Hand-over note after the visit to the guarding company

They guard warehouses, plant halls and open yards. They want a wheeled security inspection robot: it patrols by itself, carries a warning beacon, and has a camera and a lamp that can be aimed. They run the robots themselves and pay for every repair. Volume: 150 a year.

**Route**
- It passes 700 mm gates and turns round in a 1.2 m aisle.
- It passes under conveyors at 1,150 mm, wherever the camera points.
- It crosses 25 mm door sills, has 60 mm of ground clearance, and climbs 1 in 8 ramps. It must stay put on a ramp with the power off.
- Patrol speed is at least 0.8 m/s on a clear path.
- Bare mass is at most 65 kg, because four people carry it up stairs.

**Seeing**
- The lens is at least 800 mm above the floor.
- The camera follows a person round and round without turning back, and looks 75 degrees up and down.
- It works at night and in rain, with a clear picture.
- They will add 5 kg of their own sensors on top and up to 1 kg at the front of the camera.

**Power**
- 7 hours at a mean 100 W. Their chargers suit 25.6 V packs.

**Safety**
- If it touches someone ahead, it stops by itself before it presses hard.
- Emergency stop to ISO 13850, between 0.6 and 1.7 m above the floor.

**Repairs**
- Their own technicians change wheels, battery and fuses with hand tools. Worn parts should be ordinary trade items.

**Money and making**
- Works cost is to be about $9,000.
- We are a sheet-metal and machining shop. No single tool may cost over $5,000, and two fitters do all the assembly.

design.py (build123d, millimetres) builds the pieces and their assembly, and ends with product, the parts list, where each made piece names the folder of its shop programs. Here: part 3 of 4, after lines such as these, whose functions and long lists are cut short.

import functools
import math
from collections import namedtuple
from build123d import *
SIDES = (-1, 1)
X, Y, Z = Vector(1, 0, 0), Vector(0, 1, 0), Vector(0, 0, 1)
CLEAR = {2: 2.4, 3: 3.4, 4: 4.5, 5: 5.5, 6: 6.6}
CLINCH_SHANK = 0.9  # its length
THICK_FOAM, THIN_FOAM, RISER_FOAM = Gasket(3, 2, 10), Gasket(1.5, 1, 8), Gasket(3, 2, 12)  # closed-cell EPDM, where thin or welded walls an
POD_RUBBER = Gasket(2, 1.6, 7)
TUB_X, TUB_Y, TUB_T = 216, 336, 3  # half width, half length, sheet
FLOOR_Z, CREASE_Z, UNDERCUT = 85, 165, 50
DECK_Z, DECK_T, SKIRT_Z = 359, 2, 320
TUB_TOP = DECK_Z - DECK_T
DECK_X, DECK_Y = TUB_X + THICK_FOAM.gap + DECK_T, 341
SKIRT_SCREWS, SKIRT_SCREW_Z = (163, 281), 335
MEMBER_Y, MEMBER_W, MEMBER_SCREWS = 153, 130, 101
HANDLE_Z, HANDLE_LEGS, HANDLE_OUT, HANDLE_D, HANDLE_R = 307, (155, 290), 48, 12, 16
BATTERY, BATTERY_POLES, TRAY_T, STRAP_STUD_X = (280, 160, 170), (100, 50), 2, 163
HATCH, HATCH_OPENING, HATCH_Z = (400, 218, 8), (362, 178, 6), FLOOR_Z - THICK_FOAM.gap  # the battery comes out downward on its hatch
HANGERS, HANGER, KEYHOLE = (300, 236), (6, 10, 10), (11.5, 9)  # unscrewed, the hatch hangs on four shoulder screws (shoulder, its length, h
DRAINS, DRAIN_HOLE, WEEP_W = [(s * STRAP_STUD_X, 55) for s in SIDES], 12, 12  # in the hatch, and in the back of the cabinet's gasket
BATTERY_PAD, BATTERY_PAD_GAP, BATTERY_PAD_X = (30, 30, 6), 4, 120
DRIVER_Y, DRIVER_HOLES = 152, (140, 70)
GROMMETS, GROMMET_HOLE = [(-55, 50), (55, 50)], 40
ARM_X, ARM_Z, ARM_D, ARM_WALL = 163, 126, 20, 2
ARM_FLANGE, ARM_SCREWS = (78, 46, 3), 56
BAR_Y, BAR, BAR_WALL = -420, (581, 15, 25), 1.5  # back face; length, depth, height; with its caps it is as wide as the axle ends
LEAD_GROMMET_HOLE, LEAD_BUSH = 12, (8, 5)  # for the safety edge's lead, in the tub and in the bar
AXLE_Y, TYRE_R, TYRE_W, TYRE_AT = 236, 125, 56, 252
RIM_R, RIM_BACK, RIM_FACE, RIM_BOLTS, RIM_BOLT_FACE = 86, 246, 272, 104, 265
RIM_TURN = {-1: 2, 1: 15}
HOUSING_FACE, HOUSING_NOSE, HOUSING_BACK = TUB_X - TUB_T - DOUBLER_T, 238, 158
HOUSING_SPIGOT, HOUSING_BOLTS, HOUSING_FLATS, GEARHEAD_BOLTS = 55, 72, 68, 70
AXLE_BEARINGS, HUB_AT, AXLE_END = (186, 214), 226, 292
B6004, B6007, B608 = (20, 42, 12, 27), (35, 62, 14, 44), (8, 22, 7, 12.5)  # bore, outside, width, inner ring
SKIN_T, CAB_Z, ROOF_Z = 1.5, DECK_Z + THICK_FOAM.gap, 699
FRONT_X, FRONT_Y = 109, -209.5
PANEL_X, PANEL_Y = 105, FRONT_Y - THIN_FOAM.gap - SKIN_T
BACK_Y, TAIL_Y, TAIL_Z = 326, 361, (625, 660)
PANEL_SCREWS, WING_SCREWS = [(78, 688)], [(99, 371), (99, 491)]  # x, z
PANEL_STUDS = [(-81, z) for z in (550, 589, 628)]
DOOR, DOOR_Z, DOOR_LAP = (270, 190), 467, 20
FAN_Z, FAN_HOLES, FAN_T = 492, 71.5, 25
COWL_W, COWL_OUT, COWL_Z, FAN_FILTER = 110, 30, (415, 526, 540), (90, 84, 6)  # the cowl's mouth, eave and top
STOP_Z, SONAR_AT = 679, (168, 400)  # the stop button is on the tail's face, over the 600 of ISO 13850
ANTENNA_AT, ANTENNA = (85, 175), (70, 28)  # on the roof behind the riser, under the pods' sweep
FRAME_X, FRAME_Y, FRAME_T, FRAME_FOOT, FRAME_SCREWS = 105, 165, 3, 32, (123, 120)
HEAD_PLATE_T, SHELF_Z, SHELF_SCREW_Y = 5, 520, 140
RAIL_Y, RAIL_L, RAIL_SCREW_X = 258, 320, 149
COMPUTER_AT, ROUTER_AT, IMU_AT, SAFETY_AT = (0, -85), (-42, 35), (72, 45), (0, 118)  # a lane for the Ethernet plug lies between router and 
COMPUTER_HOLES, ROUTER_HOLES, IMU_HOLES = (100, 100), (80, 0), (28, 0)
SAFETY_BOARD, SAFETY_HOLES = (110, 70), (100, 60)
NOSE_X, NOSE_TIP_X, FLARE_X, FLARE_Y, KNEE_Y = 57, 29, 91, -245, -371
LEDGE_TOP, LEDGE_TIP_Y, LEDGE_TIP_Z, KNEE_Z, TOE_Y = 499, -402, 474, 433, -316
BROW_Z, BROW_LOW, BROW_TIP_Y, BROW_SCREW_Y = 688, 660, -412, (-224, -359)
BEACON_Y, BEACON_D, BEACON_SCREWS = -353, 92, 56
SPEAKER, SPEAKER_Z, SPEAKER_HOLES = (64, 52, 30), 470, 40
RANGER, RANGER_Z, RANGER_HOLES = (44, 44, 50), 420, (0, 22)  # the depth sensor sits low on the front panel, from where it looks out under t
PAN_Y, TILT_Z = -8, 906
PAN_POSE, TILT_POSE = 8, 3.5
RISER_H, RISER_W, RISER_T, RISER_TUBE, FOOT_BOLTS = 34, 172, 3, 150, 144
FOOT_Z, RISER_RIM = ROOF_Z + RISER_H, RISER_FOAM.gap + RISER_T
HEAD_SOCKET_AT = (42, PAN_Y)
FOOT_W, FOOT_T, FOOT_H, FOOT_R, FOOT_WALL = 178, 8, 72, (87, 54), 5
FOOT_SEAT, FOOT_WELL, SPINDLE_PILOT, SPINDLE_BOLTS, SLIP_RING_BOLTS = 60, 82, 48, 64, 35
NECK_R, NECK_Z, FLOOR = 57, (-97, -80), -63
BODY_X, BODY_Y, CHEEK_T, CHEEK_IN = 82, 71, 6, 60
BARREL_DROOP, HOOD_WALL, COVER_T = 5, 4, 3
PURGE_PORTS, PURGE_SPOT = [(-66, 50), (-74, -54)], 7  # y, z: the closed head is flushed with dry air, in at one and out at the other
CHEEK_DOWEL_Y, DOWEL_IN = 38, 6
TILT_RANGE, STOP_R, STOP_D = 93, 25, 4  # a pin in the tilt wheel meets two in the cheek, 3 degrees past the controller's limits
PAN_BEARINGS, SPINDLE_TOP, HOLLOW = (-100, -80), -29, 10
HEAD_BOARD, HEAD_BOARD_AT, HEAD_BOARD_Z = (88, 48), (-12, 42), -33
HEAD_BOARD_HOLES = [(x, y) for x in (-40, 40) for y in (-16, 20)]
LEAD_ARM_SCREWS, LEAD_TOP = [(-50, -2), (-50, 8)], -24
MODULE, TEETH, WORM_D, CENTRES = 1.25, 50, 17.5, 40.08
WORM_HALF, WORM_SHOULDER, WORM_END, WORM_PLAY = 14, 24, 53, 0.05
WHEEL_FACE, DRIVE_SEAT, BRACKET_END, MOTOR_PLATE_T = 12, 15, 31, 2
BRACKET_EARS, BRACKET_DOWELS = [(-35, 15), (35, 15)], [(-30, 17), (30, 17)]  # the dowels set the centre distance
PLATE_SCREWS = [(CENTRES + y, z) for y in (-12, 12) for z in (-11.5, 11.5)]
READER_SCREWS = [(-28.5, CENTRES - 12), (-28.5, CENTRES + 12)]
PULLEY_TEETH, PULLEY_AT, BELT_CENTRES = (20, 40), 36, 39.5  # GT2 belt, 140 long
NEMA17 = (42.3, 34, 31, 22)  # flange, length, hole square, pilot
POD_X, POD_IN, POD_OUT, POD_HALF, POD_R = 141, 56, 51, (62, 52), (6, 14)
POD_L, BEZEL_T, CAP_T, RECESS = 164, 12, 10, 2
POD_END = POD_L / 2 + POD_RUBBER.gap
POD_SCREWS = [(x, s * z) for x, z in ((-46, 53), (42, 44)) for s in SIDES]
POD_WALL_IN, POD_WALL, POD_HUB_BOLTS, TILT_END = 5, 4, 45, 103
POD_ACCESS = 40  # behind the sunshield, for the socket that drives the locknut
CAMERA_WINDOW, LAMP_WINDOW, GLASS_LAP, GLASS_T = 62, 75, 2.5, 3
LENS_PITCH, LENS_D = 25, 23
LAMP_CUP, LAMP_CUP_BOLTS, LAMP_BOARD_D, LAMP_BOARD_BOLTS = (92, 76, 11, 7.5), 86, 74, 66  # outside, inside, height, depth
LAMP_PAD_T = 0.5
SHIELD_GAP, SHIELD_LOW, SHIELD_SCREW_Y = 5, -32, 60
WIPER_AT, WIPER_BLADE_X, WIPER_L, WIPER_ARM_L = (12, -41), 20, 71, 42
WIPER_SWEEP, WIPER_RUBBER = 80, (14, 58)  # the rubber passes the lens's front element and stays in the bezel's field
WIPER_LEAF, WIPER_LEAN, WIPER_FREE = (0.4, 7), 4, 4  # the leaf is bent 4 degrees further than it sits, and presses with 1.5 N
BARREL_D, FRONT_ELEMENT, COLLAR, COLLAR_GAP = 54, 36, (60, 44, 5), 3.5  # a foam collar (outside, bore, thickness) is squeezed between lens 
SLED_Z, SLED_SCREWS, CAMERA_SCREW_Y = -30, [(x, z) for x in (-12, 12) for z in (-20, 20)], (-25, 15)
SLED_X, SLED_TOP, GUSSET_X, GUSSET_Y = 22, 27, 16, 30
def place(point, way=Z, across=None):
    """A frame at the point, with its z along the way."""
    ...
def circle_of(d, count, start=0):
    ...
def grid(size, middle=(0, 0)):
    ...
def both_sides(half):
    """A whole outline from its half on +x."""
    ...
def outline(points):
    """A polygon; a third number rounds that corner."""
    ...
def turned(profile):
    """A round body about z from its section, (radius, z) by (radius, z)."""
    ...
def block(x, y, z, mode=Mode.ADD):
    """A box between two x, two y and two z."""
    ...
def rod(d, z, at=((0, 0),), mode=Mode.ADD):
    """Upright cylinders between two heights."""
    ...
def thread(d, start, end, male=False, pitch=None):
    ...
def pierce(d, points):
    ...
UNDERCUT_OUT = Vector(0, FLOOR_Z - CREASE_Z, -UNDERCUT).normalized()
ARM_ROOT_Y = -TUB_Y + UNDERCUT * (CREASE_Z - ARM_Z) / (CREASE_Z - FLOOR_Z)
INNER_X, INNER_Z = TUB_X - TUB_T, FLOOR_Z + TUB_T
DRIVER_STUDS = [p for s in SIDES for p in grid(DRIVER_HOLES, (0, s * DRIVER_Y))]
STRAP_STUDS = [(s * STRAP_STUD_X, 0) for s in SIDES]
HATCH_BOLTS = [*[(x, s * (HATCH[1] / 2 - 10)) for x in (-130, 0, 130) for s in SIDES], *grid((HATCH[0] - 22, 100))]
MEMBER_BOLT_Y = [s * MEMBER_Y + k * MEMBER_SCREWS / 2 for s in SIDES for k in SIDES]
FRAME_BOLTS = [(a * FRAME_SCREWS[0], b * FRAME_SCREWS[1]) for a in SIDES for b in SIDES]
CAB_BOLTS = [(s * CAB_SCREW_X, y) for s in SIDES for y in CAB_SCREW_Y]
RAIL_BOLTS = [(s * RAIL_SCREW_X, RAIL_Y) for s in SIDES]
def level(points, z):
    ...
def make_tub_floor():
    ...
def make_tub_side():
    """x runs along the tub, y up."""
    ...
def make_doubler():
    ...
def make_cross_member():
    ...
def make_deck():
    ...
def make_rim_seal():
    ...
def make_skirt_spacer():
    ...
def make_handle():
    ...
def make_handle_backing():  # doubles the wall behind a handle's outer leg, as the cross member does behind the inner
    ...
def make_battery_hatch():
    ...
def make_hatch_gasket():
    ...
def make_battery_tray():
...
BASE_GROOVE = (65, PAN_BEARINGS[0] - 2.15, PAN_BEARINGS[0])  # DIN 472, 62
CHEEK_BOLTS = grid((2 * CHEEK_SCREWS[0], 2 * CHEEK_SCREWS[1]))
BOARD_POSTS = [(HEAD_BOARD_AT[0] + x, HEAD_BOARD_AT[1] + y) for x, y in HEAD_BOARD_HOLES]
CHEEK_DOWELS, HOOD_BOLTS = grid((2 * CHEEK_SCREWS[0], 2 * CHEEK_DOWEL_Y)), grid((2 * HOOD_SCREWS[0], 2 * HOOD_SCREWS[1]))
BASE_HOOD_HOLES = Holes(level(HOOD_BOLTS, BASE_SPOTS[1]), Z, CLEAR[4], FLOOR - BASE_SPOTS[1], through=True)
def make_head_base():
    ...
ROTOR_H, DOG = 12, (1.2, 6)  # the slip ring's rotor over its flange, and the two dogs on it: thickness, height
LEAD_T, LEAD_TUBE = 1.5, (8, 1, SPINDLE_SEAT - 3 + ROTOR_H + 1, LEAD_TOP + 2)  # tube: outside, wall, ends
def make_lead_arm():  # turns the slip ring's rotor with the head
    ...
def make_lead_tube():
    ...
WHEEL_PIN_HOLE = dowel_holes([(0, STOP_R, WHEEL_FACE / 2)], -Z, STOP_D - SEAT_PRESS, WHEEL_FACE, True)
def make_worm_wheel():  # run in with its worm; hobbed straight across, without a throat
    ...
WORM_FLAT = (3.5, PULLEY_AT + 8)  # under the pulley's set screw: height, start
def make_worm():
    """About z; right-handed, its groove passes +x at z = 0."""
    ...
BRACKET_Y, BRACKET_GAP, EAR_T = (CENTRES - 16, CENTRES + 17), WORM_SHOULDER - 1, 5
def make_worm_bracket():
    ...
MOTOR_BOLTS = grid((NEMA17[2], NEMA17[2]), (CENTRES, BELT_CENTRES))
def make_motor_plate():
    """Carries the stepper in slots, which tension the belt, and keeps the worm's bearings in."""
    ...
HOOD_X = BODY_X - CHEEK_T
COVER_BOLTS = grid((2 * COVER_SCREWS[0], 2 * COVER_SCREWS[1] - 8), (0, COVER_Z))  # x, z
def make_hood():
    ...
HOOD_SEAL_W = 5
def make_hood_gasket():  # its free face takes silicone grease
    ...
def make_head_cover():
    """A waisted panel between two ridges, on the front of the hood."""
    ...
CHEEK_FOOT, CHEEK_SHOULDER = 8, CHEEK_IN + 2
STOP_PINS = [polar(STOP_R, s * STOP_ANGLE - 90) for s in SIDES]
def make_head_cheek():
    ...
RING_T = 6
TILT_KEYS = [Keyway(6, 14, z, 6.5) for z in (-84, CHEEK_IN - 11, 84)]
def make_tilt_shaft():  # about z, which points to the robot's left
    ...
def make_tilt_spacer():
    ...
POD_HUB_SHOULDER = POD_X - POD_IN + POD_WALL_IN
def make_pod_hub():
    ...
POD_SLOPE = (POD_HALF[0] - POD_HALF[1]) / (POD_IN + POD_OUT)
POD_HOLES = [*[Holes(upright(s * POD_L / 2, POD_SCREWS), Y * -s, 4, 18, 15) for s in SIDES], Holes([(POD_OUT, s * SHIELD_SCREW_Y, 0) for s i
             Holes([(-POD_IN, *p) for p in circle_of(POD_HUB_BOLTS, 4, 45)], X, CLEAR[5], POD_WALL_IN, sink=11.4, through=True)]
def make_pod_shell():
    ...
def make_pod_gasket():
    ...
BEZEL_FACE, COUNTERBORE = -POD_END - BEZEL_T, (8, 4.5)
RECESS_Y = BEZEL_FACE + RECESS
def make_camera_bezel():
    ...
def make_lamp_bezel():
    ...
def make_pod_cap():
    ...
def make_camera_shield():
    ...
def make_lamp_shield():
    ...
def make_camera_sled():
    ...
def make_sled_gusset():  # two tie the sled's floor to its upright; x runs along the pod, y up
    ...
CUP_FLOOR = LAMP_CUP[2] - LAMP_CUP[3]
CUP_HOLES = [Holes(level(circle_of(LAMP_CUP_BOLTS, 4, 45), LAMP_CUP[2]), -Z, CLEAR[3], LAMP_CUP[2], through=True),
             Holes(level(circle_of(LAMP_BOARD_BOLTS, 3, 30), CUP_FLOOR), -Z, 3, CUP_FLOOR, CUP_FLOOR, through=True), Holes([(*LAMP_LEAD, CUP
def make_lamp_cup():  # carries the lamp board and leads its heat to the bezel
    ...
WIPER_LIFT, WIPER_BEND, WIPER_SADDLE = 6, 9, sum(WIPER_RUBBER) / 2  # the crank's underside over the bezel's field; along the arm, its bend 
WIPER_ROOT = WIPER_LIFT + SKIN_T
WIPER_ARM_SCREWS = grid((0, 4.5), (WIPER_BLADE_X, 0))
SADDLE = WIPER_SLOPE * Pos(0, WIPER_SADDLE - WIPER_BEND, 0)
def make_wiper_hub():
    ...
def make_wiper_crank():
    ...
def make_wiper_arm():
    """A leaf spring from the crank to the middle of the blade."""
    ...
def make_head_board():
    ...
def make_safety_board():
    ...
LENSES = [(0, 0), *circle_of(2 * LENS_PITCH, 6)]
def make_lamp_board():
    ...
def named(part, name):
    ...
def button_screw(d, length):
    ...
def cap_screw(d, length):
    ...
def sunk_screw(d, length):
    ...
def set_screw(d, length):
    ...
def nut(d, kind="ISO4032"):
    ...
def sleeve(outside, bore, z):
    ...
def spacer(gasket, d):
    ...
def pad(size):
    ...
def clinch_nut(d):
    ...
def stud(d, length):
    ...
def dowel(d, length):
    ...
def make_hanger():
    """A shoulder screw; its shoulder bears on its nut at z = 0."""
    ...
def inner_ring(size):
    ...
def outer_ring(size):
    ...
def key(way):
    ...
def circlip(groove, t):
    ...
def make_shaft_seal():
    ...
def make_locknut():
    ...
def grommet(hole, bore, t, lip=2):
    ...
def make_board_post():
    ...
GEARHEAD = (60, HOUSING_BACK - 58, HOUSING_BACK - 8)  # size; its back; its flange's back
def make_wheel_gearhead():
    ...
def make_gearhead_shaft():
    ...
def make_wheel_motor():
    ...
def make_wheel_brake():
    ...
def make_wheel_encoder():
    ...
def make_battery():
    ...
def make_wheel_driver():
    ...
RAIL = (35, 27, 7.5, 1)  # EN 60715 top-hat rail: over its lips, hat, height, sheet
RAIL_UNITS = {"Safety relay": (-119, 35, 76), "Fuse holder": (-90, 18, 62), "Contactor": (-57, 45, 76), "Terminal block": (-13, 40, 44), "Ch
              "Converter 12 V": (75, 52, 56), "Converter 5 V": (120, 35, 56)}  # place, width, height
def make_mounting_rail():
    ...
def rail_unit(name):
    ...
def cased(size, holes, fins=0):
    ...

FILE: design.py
def make_fan_frame():
    with BuildPart() as frame:
        with BuildSketch():
            RectangleRounded(80, 80, 4)
            pierce(77, [(0, 0)])
            pierce(CLEAR[4], grid((FAN_HOLES, FAN_HOLES)))
        extrude(amount=FAN_T)
        rod(32, (0, 23))
        for k in range(7):
            with Locations(Rot(0, 0, k * 360 / 7) * Pos(27, 0, 12) * Rot(40, 0, 0)):
                Box(24.5, 20, 1.2)
    return frame.part


def make_speaker():
    depth = SPEAKER[2]
    with BuildPart() as speaker:
        add(cased(SPEAKER, grid((SPEAKER_HOLES, 0))))
        add(turned([(0, depth - 10), (8, depth - 10), (22, depth), (0, depth)]), mode=Mode.SUBTRACT)
    return speaker.part


def make_depth_sensor():
    """Its back is z = 0, and its window lies low in its front."""
    w, h, depth = RANGER
    with BuildPart() as sensor:
        add(cased(RANGER, grid(RANGER_HOLES)))
        block((5 - w / 2, w / 2 - 5), (3 - h / 2, 19 - h / 2), (depth - 1, depth), Mode.SUBTRACT)
    return sensor.part


def panel_unit(front, behind):
    """A unit for a 22.3 hole, with an M22 x 1.5 thread; the panel's face is z = 0."""
    return turned([(0, -behind), (10, -behind), (10, -13), (11, -13), (11, 0), (14.5, 0), *front])


def make_antenna():
    d, h = ANTENNA
    return panel_unit([(d / 2, 0), (d / 2 - 3, h, 12), (0, h)], 18)


def make_stop_body():
    return panel_unit([(14.5, 11, 1), (9.1, 11), (9.1, 5), (0, 5)], 20)


def make_stop_head():
    return turned([(0, 10), (9, 10), (9, 20), (20, 20, 1.5), (20, 39, 9), (0, 39)])


def make_stop_contacts():
    with BuildPart() as contacts:
        block((-19, 19), (-15, 15), (-47, -14))
        rod(20, (-20, -14), mode=Mode.SUBTRACT)
    return contacts.part


def make_push_button():
    return panel_unit([(14.5, 6, 1), (11, 6), (11, 8, 1), (0, 8)], 36)


def make_isolator():
    with BuildPart() as switch:
        add(panel_unit([(14.5, 10, 1), (0, 10)], 40))
        block((-4, 4), (-16, 16), (10, 26))
    return switch.part


HEAD_PLUG_H = 38


def make_head_socket():  # with the head's plug in it
    return panel_unit([(14.5, 3), (13, 3), (13, 20), (10, 22), (10, HEAD_PLUG_H, 4), (0, HEAD_PLUG_H)], 24)


def make_slip_ring():
    with BuildPart() as case:
        rod(44, (-2.4, 0))
        rod(22, (-28, 0))
        rod(6.1, (-10, 0), mode=Mode.SUBTRACT)
        rod(CLEAR[3], (-3, 0), circle_of(SLIP_RING_BOLTS, 3), Mode.SUBTRACT)
    return case.part


def make_slip_ring_rotor():
    with BuildPart() as rotor:
        add(turned([(2.3, -10), (2.98, -10), (2.98, ROTOR_H - 2), (4.3, ROTOR_H - 2), (4.3, ROTOR_H), (2.3, ROTOR_H)]))
        for s in SIDES:
            block((s * 2.4, s * 4.2), (-DOG[0] / 2, DOG[0] / 2), (ROTOR_H, ROTOR_H + DOG[1]))
    return rotor.part


def make_neck_seal():
    top, lip = FOOT_R[1], NECK_Z[0] - (FOOT_Z + FOOT_H - TILT_Z) + 0.5  # the head's base presses the lip down
    return turned([(top - 8, 0), (top, 0), (top, 1.5), (top - 3, 1.5), (top + 0.5, lip - 1.2), (top + 0.5, lip), (top - 1, lip), (top - 8, 1.5)])


def make_stepper():
    size, length, holes, pilot = NEMA17
    with BuildPart() as motor:
        block((-size / 2, size / 2), (-size / 2, size / 2), (-length, 0))
        chamfer(motor.edges().filter_by(Axis.Z), 4.5)
        rod(pilot, (0, 2))
        block((-6, 6), (-3, 3), (-length - 4, -length))  # socket
        rod(5.1, (-7, 2), mode=Mode.SUBTRACT)
        rod(3, (-4.5, 0), grid((holes, holes)), Mode.SUBTRACT)
    return motor.part


def flatted_shaft(d, z, flat_from, way=1):
    with BuildPart() as shaft:
        add(turned([(0, z[0]), (d / 2, z[0]), (d / 2, z[1] - 0.3), (d / 2 - 0.3, z[1]), (0, z[1])]))
        block((way * (d / 2 - 0.5), way * d), (-d, d), (flat_from, z[1]), Mode.SUBTRACT)
    return shaft.part


def pulley_r(teeth):
    return teeth / math.pi - 0.254


PULLEYS, PULLEY_SCREW_Z = {20: (16, 16, 5, 3), 40: (28, 18, 8, 4)}, 12.5  # flange, hub, bore, set screw


def pulley(teeth):
    flange, hub, bore, screw_d = PULLEYS[teeth]
    with BuildPart() as wheel:
        with BuildSketch(Plane.XY.offset(1)):
            Circle(pulley_r(teeth))
            with PolarLocations(pulley_r(teeth), teeth):
                Rectangle(1.5, 1.2, mode=Mode.SUBTRACT)
        extrude(amount=7)
        rod(flange, (0, 1))
        rod(flange, (8, 9))
        rod(hub, (9, 16))
        rod(bore, (0, 16), mode=Mode.SUBTRACT)
        with Locations(place((hub / 2, 0, PULLEY_SCREW_Z), X)):
            Cylinder(screw_d / 2, hub, mode=Mode.SUBTRACT)
    return wheel.part


def make_belt():
    """Round the worm's pulley at the origin and the motor's on +y."""
    small, large = map(pulley_r, PULLEY_TEETH)
    lean = math.degrees(math.asin((large - small) / BELT_CENTRES))
    with BuildPart() as belt:
        with BuildSketch(Plane.XY.offset(1.5)):
            for more, mode in ((1, Mode.ADD), (0, Mode.SUBTRACT)):
                a, b = Vector(polar(large + more, lean)), Vector(polar(small + more, lean)) + Y * BELT_CENTRES
                with BuildLine():
                    Line(a, b)
                    ThreePointArc(b, (0, BELT_CENTRES + small + more), (-b.X, b.Y))
                    Line((-b.X, b.Y), (-a.X, a.Y))
                    ThreePointArc((-a.X, a.Y), (0, -large - more), a)
                make_face(mode=mode)
        extrude(amount=6)
    return belt.part


READER_NOSE = 128  # its bearing from the worm's axis

def make_encoder_reader():
    with BuildPart() as reader:
        block((-BRACKET_END - 3, -BRACKET_GAP), BRACKET_Y, (DRIVE_SEAT, DRIVE_SEAT + 4))
        with Locations(Rot(0, 0, READER_NOSE)):
            block((21.2, 32), (-5, 5), (WHEEL_FACE / 2 + 1, DRIVE_SEAT + 4))
            block((21.2, 40), (-5, 5), (DRIVE_SEAT, DRIVE_SEAT + 4))
        rod(CLEAR[2], (DRIVE_SEAT, DRIVE_SEAT + 4), READER_SCREWS, Mode.SUBTRACT)
    return reader.part


def make_camera():
    front, r, pupil = -RECESS_Y - GLASS_T - COLLAR_GAP, BARREL_D / 2, FRONT_ELEMENT / 2
    lens = turned([(0, 70), (r, 70), (r, front), (pupil + 4, front), (pupil + 3, front - 2), (pupil + 1, front - 2), (pupil, front - 5), (10, front - 3), (0, front - 2.5)])
    with BuildPart() as camera:
        block((-25, 25), (-70, 28), (SLED_Z, -SLED_Z))
        fillet(camera.edges().filter_by(Axis.Y), 3)
        add(place((0, 0, 0), -Y) * lens)
        rod(3, (SLED_Z, SLED_Z + 5), [(0, y) for y in CAMERA_SCREW_Y], Mode.SUBTRACT)
    return camera.part


def glass(opening):
    return turned([(0, 0), (opening / 2 + GLASS_LAP, 0), (opening / 2 + GLASS_LAP, GLASS_T), (0, GLASS_T)])


def make_led_lens():
    r = LENS_D / 2
    return turned([(3.5, 0), (5.5, 0), (r, 10), (r, 12), (r - 1.5, 12), (7, 8), (4.5, 8), (3, 10.5), (0, 11.5), (0, 3), (3.5, 3)])


def make_wiper_motor():
    with BuildPart() as motor:
        rod(16, (-44, 0))
        rod(4.1, (-6, 0), mode=Mode.SUBTRACT)
        rod(2, (-5.5, 0), grid((11, 0)), Mode.SUBTRACT)
    return motor.part


def make_wiper_blade():
    """The rubber: its lip hangs on a thin neck, and flips over at each end of the stroke."""
    section = Plane.XZ.offset(-WIPER_RUBBER[0]) * outline(both_sides([(0.2, 0), (0.9, 1.5), (0.25, 1.5), (0.25, 2.3), (1.5, 2.3), (1.5, 3)]))
    with BuildPart() as blade:
        extrude(section, amount=WIPER_RUBBER[1] - WIPER_RUBBER[0], dir=Y)
    return blade.part


BLADE_SEAT = Pos(-WIPER_BLADE_X, 0, 0) * SADDLE


def make_blade_holder():
    with BuildPart() as holder:
        block((-2, 2), (WIPER_RUBBER[0] - 2, WIPER_L), (3, 4))
        with Locations(BLADE_SEAT):
            block((-2.5, 2.5), (-4, 4), (-2.2, 0))
            rod(2, (-2.9, 0), mode=Mode.SUBTRACT)
    return holder.part


def make_lamp_pad():
    with BuildPart() as piece:
        rod(LAMP_BOARD_D, (0, LAMP_PAD_T))
        for holes in CUP_HOLES[1:]:
            rod(holes.d + 0.4, (0, LAMP_PAD_T), [p[:2] for p in holes.points], Mode.SUBTRACT)
    return piece.part


def make_o_ring():
    with BuildPart() as seal:
        Torus(2.5, 0.5)
    return named(seal.part, "ORING 4x1")


# ---------------------------------------------------------------- where things stand
HERE = Location()
CORNERS = [(s, e) for e in SIDES for s in SIDES]  # front right, front left, rear right, rear left
AXLES = [place((0, e * AXLE_Y, TYRE_R), X * s, Y * s) for s, e in CORNERS]
WHEELS = [axle * Rot(0, 0, RIM_TURN[e]) for axle, (_, e) in zip(AXLES, CORNERS)]
MEMBERS = [Pos(0, e * MEMBER_Y, 0) * Rot(0, 0, 90 - e * 90) for e in SIDES]
HANDLES = [place((s * TUB_X, e * sum(HANDLE_LEGS) / 2, HANDLE_Z), X * s) for s, e in CORNERS]
ENDS = [HERE, Rot(0, 0, 180)]  # nose and tail
FLANGES = [end * place((s * ARM_X, ARM_ROOT_Y, ARM_Z), UNDERCUT_OUT) for end in ENDS for s in SIDES]
BUMPERS = [end * Pos(0, BAR_Y, ARM_Z) for end in ENDS]
CASSETTE, HEAD_SOCKET = Pos(0, 0, HATCH_Z), Pos(*HEAD_SOCKET_AT, FRAME_TOP + HEAD_PLATE_T)
DOOR_Y = BACK_Y + THIN_FOAM.gap
DOOR_AT = place((0, DOOR_Y, DOOR_Z), Y, -X)
BACK_UNITS = [place((x, BACK_Y, z), Y, -X) for x, z in BUTTONS + SONARS]
STOP_AT, ANTENNA_FOOT = place((0, TAIL_Y, STOP_Z), Y, -X), Pos(*ANTENNA_AT, ROOF_Z)
BEACON = Pos(0, BEACON_Y, LEDGE_TOP)
SAFETY = Pos(*SAFETY_AT, SHELF_Z - DECK_T + 8)
FOOT, SPINDLE = Pos(0, PAN_Y, FOOT_Z), Pos(0, PAN_Y, TILT_Z)
HEAD = SPINDLE * Rot(0, 0, PAN_POSE)
TILT = HEAD * Rot(-TILT_POSE, 0, 0)
SHAFT = TILT * place((0, 0, 0), X, Y)
SHAFT_ENDS, CHEEKS = [SHAFT * Rot(180, 0, 0), SHAFT], [HEAD * Rot(0, 0, 180), HEAD]
CHEEK_AXES = [cheek * place((0, 0, 0), X) for cheek in CHEEKS]
PODS = [TILT * Pos(s * POD_X, 0, 0) for s in SIDES]
SHELLS = [PODS[0] * Rot(0, 180, 0), PODS[1]]
DRIVES = [HEAD * PAN_DRIVE, HEAD * TILT_DRIVE]
WORM_WHEELS = [SPINDLE * Pos(0, 0, PAN_WHEEL_Z), TILT * TILT_DRIVE * Rot(0, 0, 180)]
WORMS = [drive * place((0, CENTRES, 0), X, Y) * Rot(0, 0, TEETH * turn) for drive, turn in zip(DRIVES, (-PAN_POSE, TILT_POSE))]
MOTORS = [drive * place((BRACKET_END, CENTRES, BELT_CENTRES), X, Y) for drive in DRIVES]
LARGE_PULLEYS, SMALL_PULLEYS = [worm * Pos(0, 0, PULLEY_AT) for worm in WORMS], [motor * Pos(0, 0, PULLEY_AT - BRACKET_END) for motor in MOTORS]
LAMP = PODS[1] * place((0, LAMP_CUP[2] - POD_END, 0), -Y)
WIPER = PODS[0] * place((WIPER_AT[0], RECESS_Y, WIPER_AT[1]), -Y)
WIPER_MOTOR = WIPER * Pos(0, 0, RECESS - BEZEL_T)
BOARD = HEAD * Pos(*HEAD_BOARD_AT, HEAD_BOARD_Z)
PLACES, STANDARD = {}, {}


def on(frames, points, way=Z):
    """A place at each point of each frame."""
    return [frame * place(p, way) for frame in (frames if isinstance(frames, list) else [frames]) for p in points]


def along(frames, *heights, way=Z):
    return on(frames, [(0, 0, z) for z in heights], way)


def through_walls(x, points, way=1):
    """Places on both side walls, pointing out (or in)."""
    return [place((s * x, *p), X * s * way) for s in SIDES for p in points]


def copies(name, piece, places):
    PLACES[name] = places if isinstance(places, list) else [places]
    if piece.label:
        STANDARD[name] = piece.label
    return [where * piece for where in PLACES[name]]


if __name__ == "__main__":
    skirt = lambda y: [(e * y, SKIRT_SCREW_Z) for e in SIDES]
    assembly = Compound(children=[
        *copies("Tub floor", make_tub_floor(), HERE),  # Tub floor
        *copies("Tub side", make_tub_side(), [place((s * INNER_X, 0, 0), X * s, Y * s) for s in SIDES]),  # Tub side
        *copies("Doubler", make_doubler(), along(AXLES, HOUSING_FACE)),  # Doubler
        *copies("Battery tray", make_battery_tray(), CASSETTE),  # Battery tray
        *copies("Battery hatch", make_battery_hatch(), along(CASSETTE, -TUB_T)),  # Battery hatch
        *copies("Hatch gasket", make_hatch_gasket(), CASSETTE),  # Hatch gasket
        *copies("Hatch nut", clinch_nut(5), on(HERE, level(HATCH_BOLTS + grid(HANGERS), INNER_Z))),  # Hatch nut
        *copies("Hatch screw", button_screw(5, 12), on(CASSETTE, level(HATCH_BOLTS, -TUB_T), -Z)),  # Hatch screw
        *copies("Hatch spacer", spacer(THICK_FOAM, 5), on(CASSETTE, level(HATCH_BOLTS, 0))),  # Hatch spacer
        *copies("Hanger screw", make_hanger(), on(HERE, level(grid(HANGERS), INNER_Z - CLINCH_SHANK), -Z)),  # Hanger screw
        *copies("Drain valve", grommet(DRAIN_HOLE, 7, TUB_T, 0.8), on(CASSETTE, level(DRAINS, 0))),  # Drain valve
        *copies("Tub nut", clinch_nut(5), through_walls(INNER_X, skirt(SKIRT_SCREWS[1]), -1)),  # Tub nut
        *copies("Bumper nut", clinch_nut(6), on(FLANGES, level(grid((ARM_SCREWS, 0)), -TUB_T), -Z)),  # Bumper nut
        *copies("Driver stud", stud(4, 15), on(HERE, level(DRIVER_STUDS, FLOOR_Z))),  # Driver stud
        *copies("Strap stud", stud(6, 16), on(CASSETTE, level(STRAP_STUDS, -TUB_T))),  # Strap stud
        *copies("Axle housing", make_axle_housing(), AXLES),  # Axle housing
        *copies("Housing screw", button_screw(6, 20), on(AXLES, level(circle_of(HOUSING_BOLTS, 4, 45), TUB_X))),  # Housing screw
        *copies("Stub axle", make_stub_axle(), WHEELS),  # Stub axle
        *copies("Axle bearing inner", inner_ring(B6004), along(WHEELS, *AXLE_BEARINGS)),  # Axle bearing inner
        *copies("Axle bearing outer", outer_ring(B6004), along(AXLES, *AXLE_BEARINGS)),  # Axle bearing outer
        *copies("Bearing spacer", make_bearing_spacer(), along(WHEELS, AXLE_BEARINGS[0] + B6004[2])),  # Bearing spacer
        *copies("Outer spacer", make_outer_spacer(), along(AXLES, AXLE_BEARINGS[0] + B6004[2])),  # Outer spacer
        *copies("Axle key", key(AXLE_KEY), WHEELS),  # Axle key
        *copies("Axle circlip", circlip(HOUSING_GROOVE, 1.75), along(AXLES, HUB_AT)),  # Axle circlip
        *copies("Axle seal", make_shaft_seal(), along(AXLES, HOUSING_NOSE - 0.5, way=-Z)),  # Axle seal
        *copies("Wheel gearhead", make_wheel_gearhead(), AXLES),  # Wheel gearhead
        *copies("Gearhead shaft", make_gearhead_shaft(), WHEELS),  # Gearhead shaft
        *copies("Wheel motor", make_wheel_motor(), AXLES),  # Wheel motor
        *copies("Wheel brake", make_wheel_brake(), AXLES),  # Wheel brake
        *copies("Wheel encoder", make_wheel_encoder(), AXLES),  # Wheel encoder
        *copies("Gearhead screw", cap_screw(5, 16), on(AXLES, level(circle_of(GEARHEAD_BOLTS, 4, 45), GEARHEAD[2]), -Z)),  # Gearhead screw
        *copies("Wheel hub", make_wheel_hub(), WHEELS),  # Wheel hub
        *copies("Rim", make_rim(), WHEELS),  # Rim
        *copies("Tyre", make_tyre(), WHEELS),  # Tyre
        *copies("Rim bolt", cap_screw(5, 30), on(WHEELS, level(circle_of(RIM_BOLTS, 4), RIM_BACK - 6), -Z)),  # Rim bolt
        *copies("Rim nut", nut(5, "DIN1587"), on(WHEELS, level(circle_of(RIM_BOLTS, 4), RIM_BOLT_FACE))),  # Rim nut
        *copies("Wheel washer", make_wheel_washer(), along(WHEELS, RIM_FACE)),  # Wheel washer
        *copies("Axle nut", nut(12, "ISO10511"), along(WHEELS, RIM_FACE + RINGS["wheel_washer"][2])),  # Axle nut
        *copies("Wheel driver", make_wheel_driver(), [Pos(0, e * DRIVER_Y, INNER_Z) * Rot(0, 0, 90 - e * 90) for e in SIDES]),  # Wheel driver
        *copies("Driver nut", nut(4, "ISO10511"), on(HERE, level(DRIVER_STUDS, INNER_Z + 3))),  # Driver nut
        *copies("Battery", make_battery(), along(CASSETTE, TRAY_T)),  # Battery
        *copies("Battery pad", pad(BATTERY_PAD), on(CASSETTE, [(s * BATTERY_PAD_X, 0, TRAY_T + BATTERY[2]) for s in SIDES])),  # Battery pad
        *copies("Battery strap", make_battery_strap(), CASSETTE),  # Battery strap
        *copies("Strap nut", nut(6, "ISO10511"), on(CASSETTE, level(STRAP_STUDS, TUB_T))),  # Strap nut
        *copies("Cross member", make_cross_member(), MEMBERS),  # Cross member
        *copies("Member nut", clinch_nut(5), through_walls(INNER_X - TUB_T, [(y, HANDLE_Z) for y in MEMBER_BOLT_Y] + skirt(SKIRT_SCREWS[0]), -1)),  # Member nut
        *copies("Frame nut", clinch_nut(6), on(HERE, level(FRAME_BOLTS, TUB_TOP - TUB_T), -Z)),  # Frame nut
        *copies("Member screw", button_screw(5, 10), through_walls(TUB_X, [(y, HANDLE_Z) for y in MEMBER_BOLT_Y])),  # Member screw
        *copies("Handle", make_handle(), HANDLES),  # Handle
        *copies("Handle backing", make_handle_backing(), [place((s * INNER_X, e * HANDLE_LEGS[1], HANDLE_Z), X * -s) for s, e in CORNERS]),  # Handle backing
        *copies("Handle screw", cap_screw(6, 16), [place((s * (INNER_X - TUB_T), e * y, HANDLE_Z), X * -s) for s, e in CORNERS for y in HANDLE_LEGS]),  # Handle screw
        *copies("Bumper bar", make_bumper_bar(), BUMPERS),  # Bumper bar
        *copies("Bumper cap", make_bumper_cap(), [bumper * place((s * BAR[0] / 2, -BAR[1] / 2, 0), X * s) for bumper in BUMPERS for s in SIDES]),  # Bumper cap
        *copies("Bumper arm", make_bumper_arm(), [bumper * Pos(s * ARM_X, 0, 0) for bumper in BUMPERS for s in SIDES]),  # Bumper arm
        *copies("Bumper flange", make_bumper_flange(), FLANGES),  # Bumper flange
        *copies("Bumper grommet", grommet(LEAD_GROMMET_HOLE, 7, TUB_T, 0.8), FLANGES[1::2]),  # Bumper grommet
        *copies("Lead bush", sleeve(*LEAD_BUSH, (0, BAR[1])), on(BUMPERS, BAR_HOLES.points, -Y)),  # Lead bush
        *copies("Safety edge", make_safety_edge(), [bumper * Pos(0, -BAR[1], 0) for bumper in BUMPERS]),  # Safety edge
        *copies("Bumper screw", button_screw(6, 12), on(FLANGES, level(grid((ARM_SCREWS, 0)), ARM_FLANGE[2]))),  # Bumper screw
        *copies("Rim seal", make_rim_seal(), Pos(0, 0, TUB_TOP - THICK_FOAM.sheet)),  # Rim seal
        *copies("Skirt spacer", make_skirt_spacer(), through_walls(TUB_X, skirt(SKIRT_SCREWS[0]) + skirt(SKIRT_SCREWS[1]))),  # Skirt spacer
        *copies("Deck", make_deck(), HERE),  # Deck
        *copies("Deck nut", clinch_nut(5), on(HERE, level(CAB_BOLTS + RAIL_BOLTS, TUB_TOP), -Z)),  # Deck nut
        *copies("Deck grommet", grommet(GROMMET_HOLE, 32, DECK_T), on(HERE, level(GROMMETS, DECK_Z))),  # Deck grommet
        *copies("Skirt screw", button_screw(5, 16), through_walls(DECK_X, skirt(SKIRT_SCREWS[0]) + skirt(SKIRT_SCREWS[1]))),  # Skirt screw
        *copies("Frame side", make_frame_side(), [Rot(0, 0, 180), HERE]),  # Frame side
        *copies("Head plate", make_head_plate(), Pos(0, 0, FRAME_TOP)),  # Head plate
        *copies("Head plate nut", clinch_nut(6), on(HERE, level(RISER_BOLTS, FRAME_TOP), -Z)),  # Head plate nut
        *copies("Head socket", make_head_socket(), HEAD_SOCKET),  # Head socket
        *copies("Frame screw", cap_screw(6, 16), on(HERE, level(FRAME_BOLTS, DECK_Z + FRAME_T))),  # Frame screw
        *copies("Equipment shelf", make_equipment_shelf(), HERE),  # Equipment shelf
        *copies("Shelf nut", clinch_nut(5), through_walls(FRAME_X - FRAME_T - DECK_T, [(e * SHELF_SCREW_Y, SHELF_BOLT_Z) for e in SIDES], -1)),  # Shelf nut
        *copies("Shelf screw", button_screw(5, 10), through_walls(FRAME_X, [(e * SHELF_SCREW_Y, SHELF_BOLT_Z) for e in SIDES])),  # Shelf screw
        *copies("Computer", cased((150, 126, 55), grid(COMPUTER_HOLES), 13), Pos(*COMPUTER_AT, SHELF_Z)),  # Computer
        *copies("Router", cased((104, 70, 28), grid(ROUTER_HOLES)), Pos(*ROUTER_AT, SHELF_Z)),  # Router
        *copies("Inertial unit", cased((42, 42, 20), grid(IMU_HOLES)), Pos(*IMU_AT, SHELF_Z)),  # Inertial unit
        *copies("Unit screw", button_screw(4, 8), on(HERE, level(SHELF_UNITS, SHELF_Z - DECK_T), -Z)),  # Unit screw
        *copies("Board standoff", named(sleeve(4.2, 3, (0, 8)), "STANDOFF M3x8"), on(SAFETY, level(grid(SAFETY_HOLES), -8))),  # Board standoff
        *copies("Safety board", make_safety_board(), SAFETY),  # Safety board
        *copies("Safety board screw", cap_screw(3, 6), on(SAFETY, level(grid(SAFETY_HOLES), 1.6))),  # Safety board screw
        *copies("Mounting rail", make_mounting_rail(), Pos(0, RAIL_Y, DECK_Z)),  # Mounting rail
        *copies("Rail screw", button_screw(5, 8), on(HERE, level(RAIL_BOLTS, DECK_Z + RAIL[3]))),  # Rail screw
        *copies("Fuse holder", rail_unit("Fuse holder"), Pos(RAIL_UNITS["Fuse holder"][0], RAIL_Y, DECK_Z)),  # Fuse holder
        *copies("Contactor", rail_unit("Contactor"), Pos(RAIL_UNITS["Contactor"][0], RAIL_Y, DECK_Z)),  # Contactor
        *copies("Terminal block", rail_unit("Terminal block"), Pos(RAIL_UNITS["Terminal block"][0], RAIL_Y, DECK_Z)),  # Terminal block
        *copies("Converter 12 V", rail_unit("Converter 12 V"), Pos(RAIL_UNITS["Converter 12 V"][0], RAIL_Y, DECK_Z)),  # Converter 12 V
        *copies("Converter 5 V", rail_unit("Converter 5 V"), Pos(RAIL_UNITS["Converter 5 V"][0], RAIL_Y, DECK_Z)),  # Converter 5 V
        *copies("Charge fuse", rail_unit("Charge fuse"), Pos(RAIL_UNITS["Charge fuse"][0], RAIL_Y, DECK_Z)),  # Charge fuse
        *copies("Charge diode", rail_unit("Charge diode"), Pos(RAIL_UNITS["Charge diode"][0], RAIL_Y, DECK_Z)),  # Charge diode
        *copies("Safety relay", rail_unit("Safety relay"), Pos(RAIL_UNITS["Safety relay"][0], RAIL_Y, DECK_Z)),  # Safety relay
        *copies("Cabinet gasket", make_cabinet_gasket(), Pos(0, 0, DECK_Z)),  # Cabinet gasket
        *copies("Cabinet spacer", spacer(THICK_FOAM, 5), on(HERE, level(CAB_BOLTS, DECK_Z))),  # Cabinet spacer
        *copies("Cabinet roof", make_cabinet_roof(), HERE),  # Cabinet roof
        *copies("Cabinet right", make_cabinet_right(), HERE),  # Cabinet right
        *copies("Cabinet left", make_cabinet_left(), HERE),  # Cabinet left
        *copies("Cabinet front", make_cabinet_front(), HERE),  # Cabinet front
        *copies("Cabinet back", make_cabinet_back(), HERE),  # Cabinet back
        *copies("Panel nut", clinch_nut(4), on(HERE, upright(FRONT_Y + SKIN_T, PANEL_BOLTS), Y)),  # Panel nut
        *copies("Door nut", clinch_nut(4), on(HERE, upright(BACK_Y - SKIN_T, DOOR_BOLTS), -Y)),  # Door nut
        *copies("Roof nut", clinch_nut(5), on(HERE, level(ROOF_BOLTS, ROOF_Z - SKIN_T), -Z)),  # Roof nut
        *copies("Roof screw", button_screw(5, 8), on(HERE, level(ROOF_BOLTS, ROOF_Z))),  # Roof screw
        *copies("Reset button", make_push_button(), BACK_UNITS[0]),  # Reset button
        *copies("Release button", make_push_button(), BACK_UNITS[1]),  # Release button
        *copies("Stop button", make_stop_body(), STOP_AT),  # Stop button
        *copies("Stop button head", make_stop_head(), STOP_AT),  # Stop button head
        *copies("Stop button contacts", make_stop_contacts(), STOP_AT),  # Stop button contacts
        *copies("Isolator", make_isolator(), BACK_UNITS[2]),  # Isolator
        *copies("Charging socket", panel_unit([(14.5, 3), (13, 3), (13, 15, 2), (0, 15)], 24), BACK_UNITS[3]),  # Charging socket
        *copies("Sonar", panel_unit([(14.5, 3, 1), (9, 3), (9, 2), (0, 2)], 30), BACK_UNITS[4:]),  # Sonar
        *copies("Antenna", make_antenna(), ANTENNA_FOOT),  # Antenna
        *copies("Fixing ring", sleeve(29, 22, (0, 6)), along([*BACK_UNITS, STOP_AT, ANTENNA_FOOT], -SKIN_T, way=-Z) + along(HEAD_SOCKET, -HEAD_PLATE_T, way=-Z)),  # Fixing ring
        *copies("Cabinet screw", button_screw(5, 10), on(HERE, level(CAB_BOLTS, CAB_Z + SKIN_T))),  # Cabinet screw
        *copies("Door gasket", make_door_gasket(), DOOR_AT * Pos(0, 0, BACK_Y - DOOR_Y)),  # Door gasket
        *copies("Door spacer", spacer(THIN_FOAM, 4), on(HERE, upright(BACK_Y, DOOR_BOLTS), Y)),  # Door spacer
        *copies("Door", make_door(), DOOR_AT),  # Door
        *copies("Fan", make_fan_frame(), DOOR_AT * place((0, FAN_Z - DOOR_Z, 0), -Z)),  # Fan
        *copies("Fan stud", stud(4, 35), on(DOOR_AT, level(FAN_STUDS, SKIN_T), -Z)),  # Fan stud
        *copies("Fan cowl", make_fan_cowl(), DOOR_AT),  # Fan cowl
        *copies("Fan filter", pad(FAN_FILTER), DOOR_AT * Pos(0, FAN_Z - DOOR_Z, SKIN_T)),  # Fan filter
        *copies("Fan nut", nut(4, "ISO10511"), on(DOOR_AT, level(FAN_STUDS, -FAN_T), -Z)),  # Fan nut
        *copies("Door screw", button_screw(4, 8), on(HERE, upright(DOOR_Y + SKIN_T, DOOR_BOLTS), Y)),  # Door screw
        *copies("Panel gasket", make_panel_gasket(), HERE),  # Panel gasket
        *copies("Panel spacer", spacer(THIN_FOAM, 4), on(HERE, upright(FRONT_Y, PANEL_BOLTS), -Y)),  # Panel spacer
        *copies("Front panel", make_front_panel(), HERE),  # Front panel
        *copies("Panel stud", stud(4, 10), on(HERE, upright(PANEL_Y, PANEL_STUDS), Y)),  # Panel stud
        *copies("Cable tie mount", sleeve(12, 4, (0, 10)), on(HERE, upright(PANEL_Y + SKIN_T, PANEL_STUDS), Y)),  # Cable tie mount
        *copies("Panel grommet", grommet(PANEL_GROMMET_HOLE, 8, SKIN_T), on(HERE, upright(PANEL_Y, PANEL_GROMMETS), -Y)),  # Panel grommet
        *copies("Inlet filter", pad(INLET_FILTER), place((0, PANEL_Y + SKIN_T, INLET_Z), Y)),  # Inlet filter
        *copies("Speaker", make_speaker(), place((0, PANEL_Y, SPEAKER_Z), -Y)),  # Speaker
        *copies("Speaker screw", button_screw(4, 8), on(HERE, upright(PANEL_Y + SKIN_T, SPEAKER_BOLTS), Y)),  # Speaker screw
        *copies("Beacon shelf", make_beacon_shelf(), HERE),  # Beacon shelf
        *copies("Grille right", make_grille_right(), HERE),  # Grille right
        *copies("Grille left", make_grille_left(), HERE),  # Grille left
        *copies("Column nut", clinch_nut(4), on(HERE, level(COLUMN_BOLTS, LEDGE_TOP - SKIN_T), -Z)),  # Column nut
        *copies("Depth sensor", make_depth_sensor(), place((0, PANEL_Y, RANGER_Z), -Y)),  # Depth sensor
        *copies("Sensor screw", button_screw(4, 8), on(HERE, upright(PANEL_Y + SKIN_T, RANGER_BOLTS), Y)),  # Sensor screw
        *copies("Nose right", make_nose_right(), HERE),  # Nose right
        *copies("Nose left", make_nose_left(), HERE),  # Nose left
        *copies("Column screw", button_screw(4, 8), on(HERE, level(COLUMN_BOLTS, LEDGE_TOP + SKIN_T))),  # Column screw
        *copies("Brow", make_brow(), HERE),  # Brow
        *copies("Brow nut", clinch_nut(4), through_walls(NOSE_X - 2 * SKIN_T, [(y, BROW_BOLT_Z) for y in BROW_SCREW_Y], -1) + on(HERE, upright(PANEL_Y - SKIN_T, BROW_BOLTS), -Y)),  # Brow nut
        *copies("Brow screw", button_screw(4, 6), through_walls(NOSE_X, [(y, BROW_BOLT_Z) for y in BROW_SCREW_Y]) + on(HERE, upright(PANEL_Y + SKIN_T, BROW_BOLTS), Y)),  # Brow screw
        *copies("Beacon base", make_beacon_base(), BEACON),  # Beacon base
        *copies("Beacon ring", make_beacon_ring(), BEACON),  # Beacon ring
        *copies("Beacon lens", make_beacon_lens(), BEACON),  # Beacon lens
        *copies("Beacon dome", make_beacon_dome(), BEACON),  # Beacon dome
        *copies("Beacon screw", button_screw(4, 10), on(HERE, level(BEACON_BOLTS, LEDGE_TOP - SKIN_T), -Z)),  # Beacon screw
        *copies("Panel screw", button_screw(4, 10), on(HERE, upright(PANEL_Y, mirrored(PANEL_SCREWS)) + upright(WING_Y, mirrored(WING_SCREWS)), -Y)),  # Panel screw
        *copies("Riser gasket", make_riser_gasket(), along(FOOT, -RISER_H, -RISER_FOAM.gap)),  # Riser gasket
        *copies("Riser spacer", spacer(RISER_FOAM, 6), on(HERE, level(RISER_BOLTS, ROOF_Z) + level(RISER_BOLTS, FOOT_Z - RISER_FOAM.gap))),  # Riser spacer
        *copies("Riser plate", make_riser_plate(), along(FOOT, RISER_FOAM.gap - RISER_H, -RISER_RIM)),  # Riser plate
        *copies("Riser tube", make_riser_tube(), along(FOOT, RISER_RIM - RISER_H)),  # Riser tube
        *copies("Riser web", make_riser_web(), through_walls(RISER_W / 2 - 2 * RISER_T, [(PAN_Y, ROOF_Z + RISER_H / 2)])),  # Riser web
        *copies("Riser screw", button_screw(6, 16), on(HERE, level(RISER_BOLTS, ROOF_Z + RISER_RIM))),  # Riser screw
        *copies("Foot", make_foot(), FOOT),  # Foot
        *copies("Foot screw", button_screw(6, 20), on(HERE, level(RISER_BOLTS, FOOT_Z + FOOT_SPOTS[1]))),  # Foot screw
        *copies("Foot nut", nut(6), on(HERE, level(RISER_BOLTS, FOOT_Z - RISER_RIM), -Z)),  # Foot nut
        *copies("Pan spindle", make_pan_spindle(), SPINDLE),  # Pan spindle
        *copies("Spindle screw", cap_screw(5, 12), on(FOOT, FOOT_HOLES[1].points, -Z)),  # Spindle screw
        *copies("Slip ring", make_slip_ring(), along(SPINDLE, SPINDLE_SEAT - 3)),  # Slip ring
        *copies("Slip ring rotor", make_slip_ring_rotor(), along(HEAD, SPINDLE_SEAT - 3)),  # Slip ring rotor
        *copies("Slip ring screw", cap_screw(3, 8), on(SPINDLE, level(circle_of(SLIP_RING_BOLTS, 3), SPINDLE_SEAT - 5.4), -Z)),  # Slip ring screw
        *copies("Neck seal", make_neck_seal(), along(FOOT, FOOT_H)),  # Neck seal
        *copies("Head base", make_head_base(), HEAD),  # Head base
        *copies("Pan bearing inner", inner_ring(B6007), along(SPINDLE, *PAN_BEARINGS)),  # Pan bearing inner
        *copies("Pan bearing outer", outer_ring(B6007), along(HEAD, *PAN_BEARINGS)),  # Pan bearing outer
        *copies("Pan spacer", make_pan_spacer(), along(SPINDLE, PAN_BEARINGS[0] + B6007[2])),  # Pan spacer
        *copies("Pan circlip", circlip(BASE_GROOVE, 2), along(HEAD, PAN_BEARINGS[0] - 2)),  # Pan circlip
        *copies("Pan washer", make_pan_washer(), along(SPINDLE, PAN_BEARINGS[1] + B6007[2])),  # Pan washer

        *copies("Head key", key(SPINDLE_KEY._replace(middle=0)), along(SPINDLE, SPINDLE_KEY.middle) + along(SHAFT, *[way.middle for way in TILT_KEYS])),  # Head key
        *copies("Worm wheel", make_worm_wheel(), WORM_WHEELS),  # Worm wheel
        *copies("Encoder ring", sleeve(41, 20.02, (0, RING_T)), along(WORM_WHEELS, WHEEL_FACE / 2)),  # Encoder ring
        *copies("Locknut", make_locknut(), along(WORM_WHEELS[0], WHEEL_FACE / 2 + RING_T) + along(SHAFT_ENDS, POD_HUB_SHOULDER + 6)),  # Locknut
        *copies("Worm bracket", make_worm_bracket(), DRIVES),  # Worm bracket
        *copies("Worm", make_worm(), WORMS),  # Worm
        *copies("Worm bearing inner", inner_ring(B608), along(WORMS, -BRACKET_END, WORM_SHOULDER)),  # Worm bearing inner
        *copies("Worm bearing outer", outer_ring(B608), along(WORMS, -BRACKET_END, WORM_SHOULDER)),  # Worm bearing outer
        *copies("Motor plate", make_motor_plate(), DRIVES),  # Motor plate
        *copies("Plate screw", button_screw(3, 8), on(DRIVES, [(BRACKET_END + MOTOR_PLATE_T, *p) for p in PLATE_SCREWS], X)),  # Plate screw
        *copies("Stepper", make_stepper(), MOTORS),  # Stepper
        *copies("Stepper shaft", flatted_shaft(5, (-7, 24), 9), MOTORS),  # Stepper shaft
        *copies("Stepper screw", button_screw(3, 6), on(DRIVES, [(BRACKET_END + MOTOR_PLATE_T, *p) for p in MOTOR_BOLTS], X)),  # Stepper screw
        *copies("Motor pulley", pulley(PULLEY_TEETH[0]), SMALL_PULLEYS),  # Motor pulley
        *copies("Motor pulley screw", set_screw(3, 5), on(SMALL_PULLEYS, [(7, 0, PULLEY_SCREW_Z)], X)),  # Motor pulley screw
        *copies("Worm pulley", pulley(PULLEY_TEETH[1]), LARGE_PULLEYS),  # Worm pulley
        *copies("Worm pulley screw", set_screw(4, 5), on(LARGE_PULLEYS, [(WORM_FLAT[0] + 5, 0, PULLEY_SCREW_Z)], X)),  # Worm pulley screw
        *copies("Belt", make_belt(), [drive * place((PULLEY_AT, CENTRES, 0), X, Y) for drive in DRIVES]),  # Belt
        *copies("Encoder reader", make_encoder_reader(), DRIVES),  # Encoder reader
        *copies("Reader screw", cap_screw(2, 8), on(DRIVES, level(READER_SCREWS, DRIVE_SEAT + 4))),  # Reader screw
        *copies("Bracket screw", cap_screw(4, 12), on(DRIVES, level(BRACKET_EARS, EAR_T - DRIVE_SEAT))),  # Bracket screw
        *copies("Bracket dowel", dowel(3, 10), on(DRIVES, level(BRACKET_DOWELS, EAR_T - DRIVE_SEAT - 10))),  # Bracket dowel
        *copies("Lead arm", make_lead_arm(), HEAD),  # Lead arm
        *copies("Lead tube", make_lead_tube(), HEAD),  # Lead tube
        *copies("Lead arm screw", cap_screw(3, 6), on(HEAD, level(LEAD_ARM_SCREWS, FLOOR + LEAD_T))),  # Lead arm screw
        *copies("Board post", make_board_post(), on(HEAD, level(BOARD_POSTS, FLOOR))),  # Board post
        *copies("Head board", make_head_board(), BOARD),  # Head board
        *copies("Head board screw", cap_screw(3, 6), on(BOARD, level(HEAD_BOARD_HOLES, 1.6))),  # Head board screw
        *copies("Tilt shaft", make_tilt_shaft(), SHAFT),  # Tilt shaft
        *copies("Tilt spacer", make_tilt_spacer(), along(SHAFT, CHEEK_IN)),  # Tilt spacer
        *copies("Head cheek", make_head_cheek(), CHEEKS),  # Head cheek
        *copies("Tilt bearing inner", inner_ring(B6004), along(SHAFT_ENDS, CHEEK_SHOULDER)),  # Tilt bearing inner
        *copies("Tilt bearing outer", outer_ring(B6004), along(CHEEK_AXES, CHEEK_SHOULDER)),  # Tilt bearing outer
        *copies("Tilt seal", make_shaft_seal(), along(CHEEK_AXES, BODY_X - 0.5, way=-Z)),  # Tilt seal
        *copies("Cheek screw", cap_screw(4, 16), on(HEAD, level(CHEEK_BOLTS, FLOOR + CHEEK_FOOT))),  # Cheek screw
        *copies("Cheek dowel", dowel(4, 12), on(HEAD, level(CHEEK_DOWELS, FLOOR - DOWEL_IN))),  # Cheek dowel
        *copies("Stop pin", dowel(STOP_D, 16), on(HEAD, [(CHEEK_IN + 8, *p) for p in STOP_PINS], -X)),  # Stop pin
        *copies("Wheel pin", dowel(STOP_D, 20), on(WORM_WHEELS[1], WHEEL_PIN_HOLE.points, -Z)),  # Wheel pin
        *copies("Hood", make_hood(), HEAD),  # Hood
        *copies("Hood gasket", make_hood_gasket(), CHEEKS),  # Hood gasket
        *copies("Hood seal", pad((2 * HOOD_X, HOOD_SEAL_W, THIN_FOAM.sheet)), on(CHEEKS, [(0, BODY_Y - HOOD_SEAL_W / 2, FLOOR)])),  # Hood seal
        *copies("Purge screw", button_screw(3, 6), on(HEAD, [(0, *p) for p in PURGE_PORTS], -Y)),  # Purge screw
        *copies("Hood screw", cap_screw(4, 16), on(HEAD, BASE_HOOD_HOLES.points, -Z)),  # Hood screw
        *copies("Hood spacer", spacer(THIN_FOAM, 4), on(HEAD, level(HOOD_BOLTS, FLOOR))),  # Hood spacer
        *copies("Head cover", make_head_cover(), CHEEKS),  # Head cover
        *copies("Cover screw", cap_screw(3, 8), on(CHEEKS, upright(0.5 - BODY_Y - COVER_T, COVER_BOLTS), -Y)),  # Cover screw
        *copies("Pod shell", make_pod_shell(), SHELLS),  # Pod shell
        *copies("Pod hub", make_pod_hub(), SHAFT_ENDS),  # Pod hub
        *copies("Pod hub screw", sunk_screw(5, 10), on(SHELLS, [(0.1 - POD_IN, *p) for p in circle_of(POD_HUB_BOLTS, 4, 45)], -X)),  # Pod hub screw
        *copies("Pod plug", grommet(POD_ACCESS, 0, POD_WALL), on(SHELLS, [(POD_OUT, 0, 0)], X)),  # Pod plug
        *copies("Pod gasket", make_pod_gasket(), [shell * Pos(0, e * (POD_L + POD_RUBBER.sheet) / 2, 0) for shell in SHELLS for e in SIDES]),  # Pod gasket
        *copies("Pod spacer", spacer(POD_RUBBER, 4), [shell * place(p, Y * e) for shell in SHELLS for e in SIDES for p in upright(e * POD_L / 2, POD_SCREWS)]),  # Pod spacer
        *copies("Pod cap", make_pod_cap(), SHELLS),  # Pod cap
        *copies("Cap screw", cap_screw(4, 20), on(SHELLS, upright(POD_END + CAP_T - COUNTERBORE[1], POD_SCREWS), Y)),  # Cap screw
        *copies("Camera sled", make_camera_sled(), PODS[0]),  # Camera sled
        *copies("Sled gusset", make_sled_gusset(), [PODS[0] * place((x, 0, 0), X, Y) for x in (-GUSSET_X - DECK_T, GUSSET_X)]),  # Sled gusset
        *copies("Sled screw", cap_screw(3, 6), on(PODS[0], upright(POD_END - DECK_T, SLED_SCREWS), -Y)),  # Sled screw
        *copies("Camera", make_camera(), PODS[0]),  # Camera
        *copies("Camera screw", button_screw(3, 6), on(PODS[0], [(0, y, SLED_Z - DECK_T) for y in CAMERA_SCREW_Y], -Z)),  # Camera screw
        *copies("Camera bezel", make_camera_bezel(), PODS[0]),  # Camera bezel
        *copies("Camera glass", glass(CAMERA_WINDOW), on(PODS[0], [(0, RECESS_Y + GLASS_T, 0)], -Y)),  # Camera glass
        *copies("Lens collar", sleeve(*COLLAR[:2], (0, COLLAR[2])), on(PODS[0], [(0, RECESS_Y + GLASS_T, 0)], Y)),  # Lens collar
        *copies("Wiper seal", make_o_ring(), along(WIPER_MOTOR, 0.65)),  # Wiper seal
        *copies("Wiper motor", make_wiper_motor(), WIPER_MOTOR),  # Wiper motor
        *copies("Wiper shaft", flatted_shaft(3.98, (-6, 21), 16, -1), WIPER_MOTOR),  # Wiper shaft
        *copies("Wiper motor screw", cap_screw(2, 12), on(WIPER, level(grid((11, 0)), -2.5))),  # Wiper motor screw
        *copies("Wiper hub", make_wiper_hub(), along(WIPER, WIPER_ROOT)),  # Wiper hub
        *copies("Wiper crank", make_wiper_crank(), along(WIPER, WIPER_LIFT)),  # Wiper crank
        *copies("Wiper arm", make_wiper_arm(), WIPER),  # Wiper arm
        *copies("Wiper arm screw", cap_screw(2, 3), on(WIPER, level(WIPER_ARM_SCREWS, WIPER_ROOT + WIPER_LEAF[0])) + along(WIPER * SADDLE, WIPER_LEAF[0])),  # Wiper arm screw
        *copies("Blade holder", make_blade_holder(), WIPER * Pos(WIPER_BLADE_X, 0, 0)),  # Blade holder
        *copies("Wiper blade", make_wiper_blade(), WIPER * Pos(WIPER_BLADE_X, 0, 0)),  # Wiper blade
        *copies("Wiper screw", set_screw(3, 6), on(WIPER, [(-7.49, 0, WIPER_ROOT + 3)], -X)),  # Wiper screw
        *copies("Lamp bezel", make_lamp_bezel(), PODS[1]),  # Lamp bezel
        *copies("Lamp glass", glass(LAMP_WINDOW), on(PODS[1], [(0, RECESS_Y + GLASS_T, 0)], -Y)),  # Lamp glass
        *copies("Lamp cup", make_lamp_cup(), LAMP),  # Lamp cup
        *copies("Lamp pad", make_lamp_pad(), along(LAMP, CUP_FLOOR)),  # Lamp pad
        *copies("Lamp board", make_lamp_board(), along(LAMP, CUP_FLOOR + LAMP_PAD_T)),  # Lamp board
        *copies("Lamp board screw", button_screw(3, 6), on(LAMP, level(circle_of(LAMP_BOARD_BOLTS, 3, 30), CUP_FLOOR + LAMP_PAD_T + 1.6))),  # Lamp board screw
        *copies("LED lens", make_led_lens(), on(LAMP, level(LENSES, CUP_FLOOR + LAMP_PAD_T + 1.6))),  # LED lens
        *copies("Lamp cup screw", cap_screw(3, 16), on(LAMP, level(circle_of(LAMP_CUP_BOLTS, 4, 45), 0), -Z)),  # Lamp cup screw
        *copies("Bezel screw", cap_screw(4, 20), on(SHELLS, upright(BEZEL_FACE + COUNTERBORE[1], POD_SCREWS), -Y)),  # Bezel screw
        *copies("Shield spacer", sleeve(8, 4.3, (0, SHIELD_GAP)), on(SHELLS, POD_HOLES[2].points, X)),  # Shield spacer
        *copies("Shield pad", pad((28, 12, SHIELD_GAP + 0.5)), [pod * place((s * -26, -72, POD_HALF[0] - POD_SLOPE * (POD_IN - 26)), (s * POD_SLOPE, 0, 1), (1, 0, -s * POD_SLOPE)) for pod, s in zip(PODS, SIDES)]),  # Shield pad
        *copies("Camera shield", make_camera_shield(), PODS[0]),  # Camera shield
        *copies("Lamp shield", make_lamp_shield(), PODS[1]),  # Lamp shield
        *copies("Shield screw", button_screw(4, 12), on(SHELLS, [(POD_OUT + SHIELD_GAP + SKIN_T, e * SHIELD_SCREW_Y, 0) for e in SIDES], X)),  # Shield screw
    ])

    # ------------------------------------------------------------ pieces
    WHITE, BLACK, RUBBER = "#e9ecf3 paint", "black paint", "black rubber"
    SHEET, BILLET, STAINLESS = "aluminium 5052-H32", "aluminium 6061-T6", "stainless steel 304"
    MADE = {
        (SHEET, WHITE): "Tub floor, Tub side, Doubler, Battery hatch, Battery tray, Deck, Cabinet roof, Cabinet right, Cabinet left, Cabinet front, Cabinet back, Door, Fan cowl, Front panel, "
                        "Beacon shelf, Grille right, Grille left, Nose right, Nose left, Brow, Camera shield, Lamp shield",
        (SHEET, "aluminium"): "Battery strap, Handle backing, Cross member, Frame side, Head plate, Equipment shelf, Camera sled, Sled gusset",
        (SHEET, BLACK): "Riser plate, Riser web", (BILLET, BLACK): "Riser tube",
        ("mild steel S235", WHITE): "Bumper bar, Bumper cap, Bumper arm, Bumper flange",
        (BILLET, "aluminium"): "Axle housing, Outer spacer, Worm bracket, Lamp cup", (BILLET, "anodised aluminium"): "Pod hub", (BILLET, WHITE): "Head base, Head cheek, Camera bezel, Lamp bezel, Pod cap",
        ("aluminium 7075-T6", "black anodised aluminium"): "Wheel hub", ("aluminium 6063-T6", WHITE): "Pod shell", ("aluminium A356", WHITE): "Foot, Hood",
        ("alloy steel 42CrMo4", "zinc steel"): "Stub axle", ("alloy steel 42CrMo4", "steel"): "Worm", ("phosphor bronze", "bronze"): "Worm wheel",
        ("stainless steel 303", "stainless steel"): "Bearing spacer, Wheel washer, Pan spindle, Pan spacer, Pan washer, Tilt shaft, Tilt spacer",
        (STAINLESS, "stainless steel"): "Handle, Lead arm, Lead tube, Motor plate", (STAINLESS, WHITE): "Wiper hub, Wiper crank", ("stainless spring steel 301", "stainless steel"): "Wiper arm",
        ("rubber EPDM", RUBBER): "Pod gasket", ("foam", RUBBER): "Riser gasket, Hatch gasket, Cabinet gasket, Door gasket, Panel gasket", ("foam", "light grey rubber"): "Hood gasket",
        ("PA12", WHITE): "Head cover", ("FR4", "green"): "Safety board, Head board", ("FR4", "black"): "Lamp board"}
    pieces = {name: {"folder": name.lower().replace(" ", "_"), "material": material, "finish": finish} for (material, finish), names in MADE.items() for name in names.split(", ")}
    pieces |= {name: {"bought": standard, "finish": "stainless steel"} for name, standard in STANDARD.items()}
    for name, finish in {"Rim nut": "#d0142c paint", "Member screw": "blackened steel", "Wiper seal": RUBBER, "Panel stud": WHITE}.items():
        pieces[name]["finish"] = finish
    pieces["Wiper arm"]["flexible"] = True

    def buy(name, sold_as, material, finish, grams, **more):
        pieces[name] = {"bought": sold_as, "material": material, "finish": finish, "grams": grams, **more}

    def tapped(d, points, z):
        return [thread(d, (*p, z[0]), (*p, z[1])) for p in points]

    for name, size in (("Axle", 6004), ("Tilt", 6004), ("Worm", 608)):
        pieces |= {f"{name} bearing {ring_}": {"bought": f"BEARING {size}"} for ring_ in ("inner", "outer")}
    buy("Pan bearing inner", "ball bearing 6007-2RS 35 x 62 x 14", "bearing steel 100Cr6", "steel", 55)
    buy("Pan bearing outer", "ball bearing 6007-2RS 35 x 62 x 14", "bearing steel 100Cr6", "steel", 100)
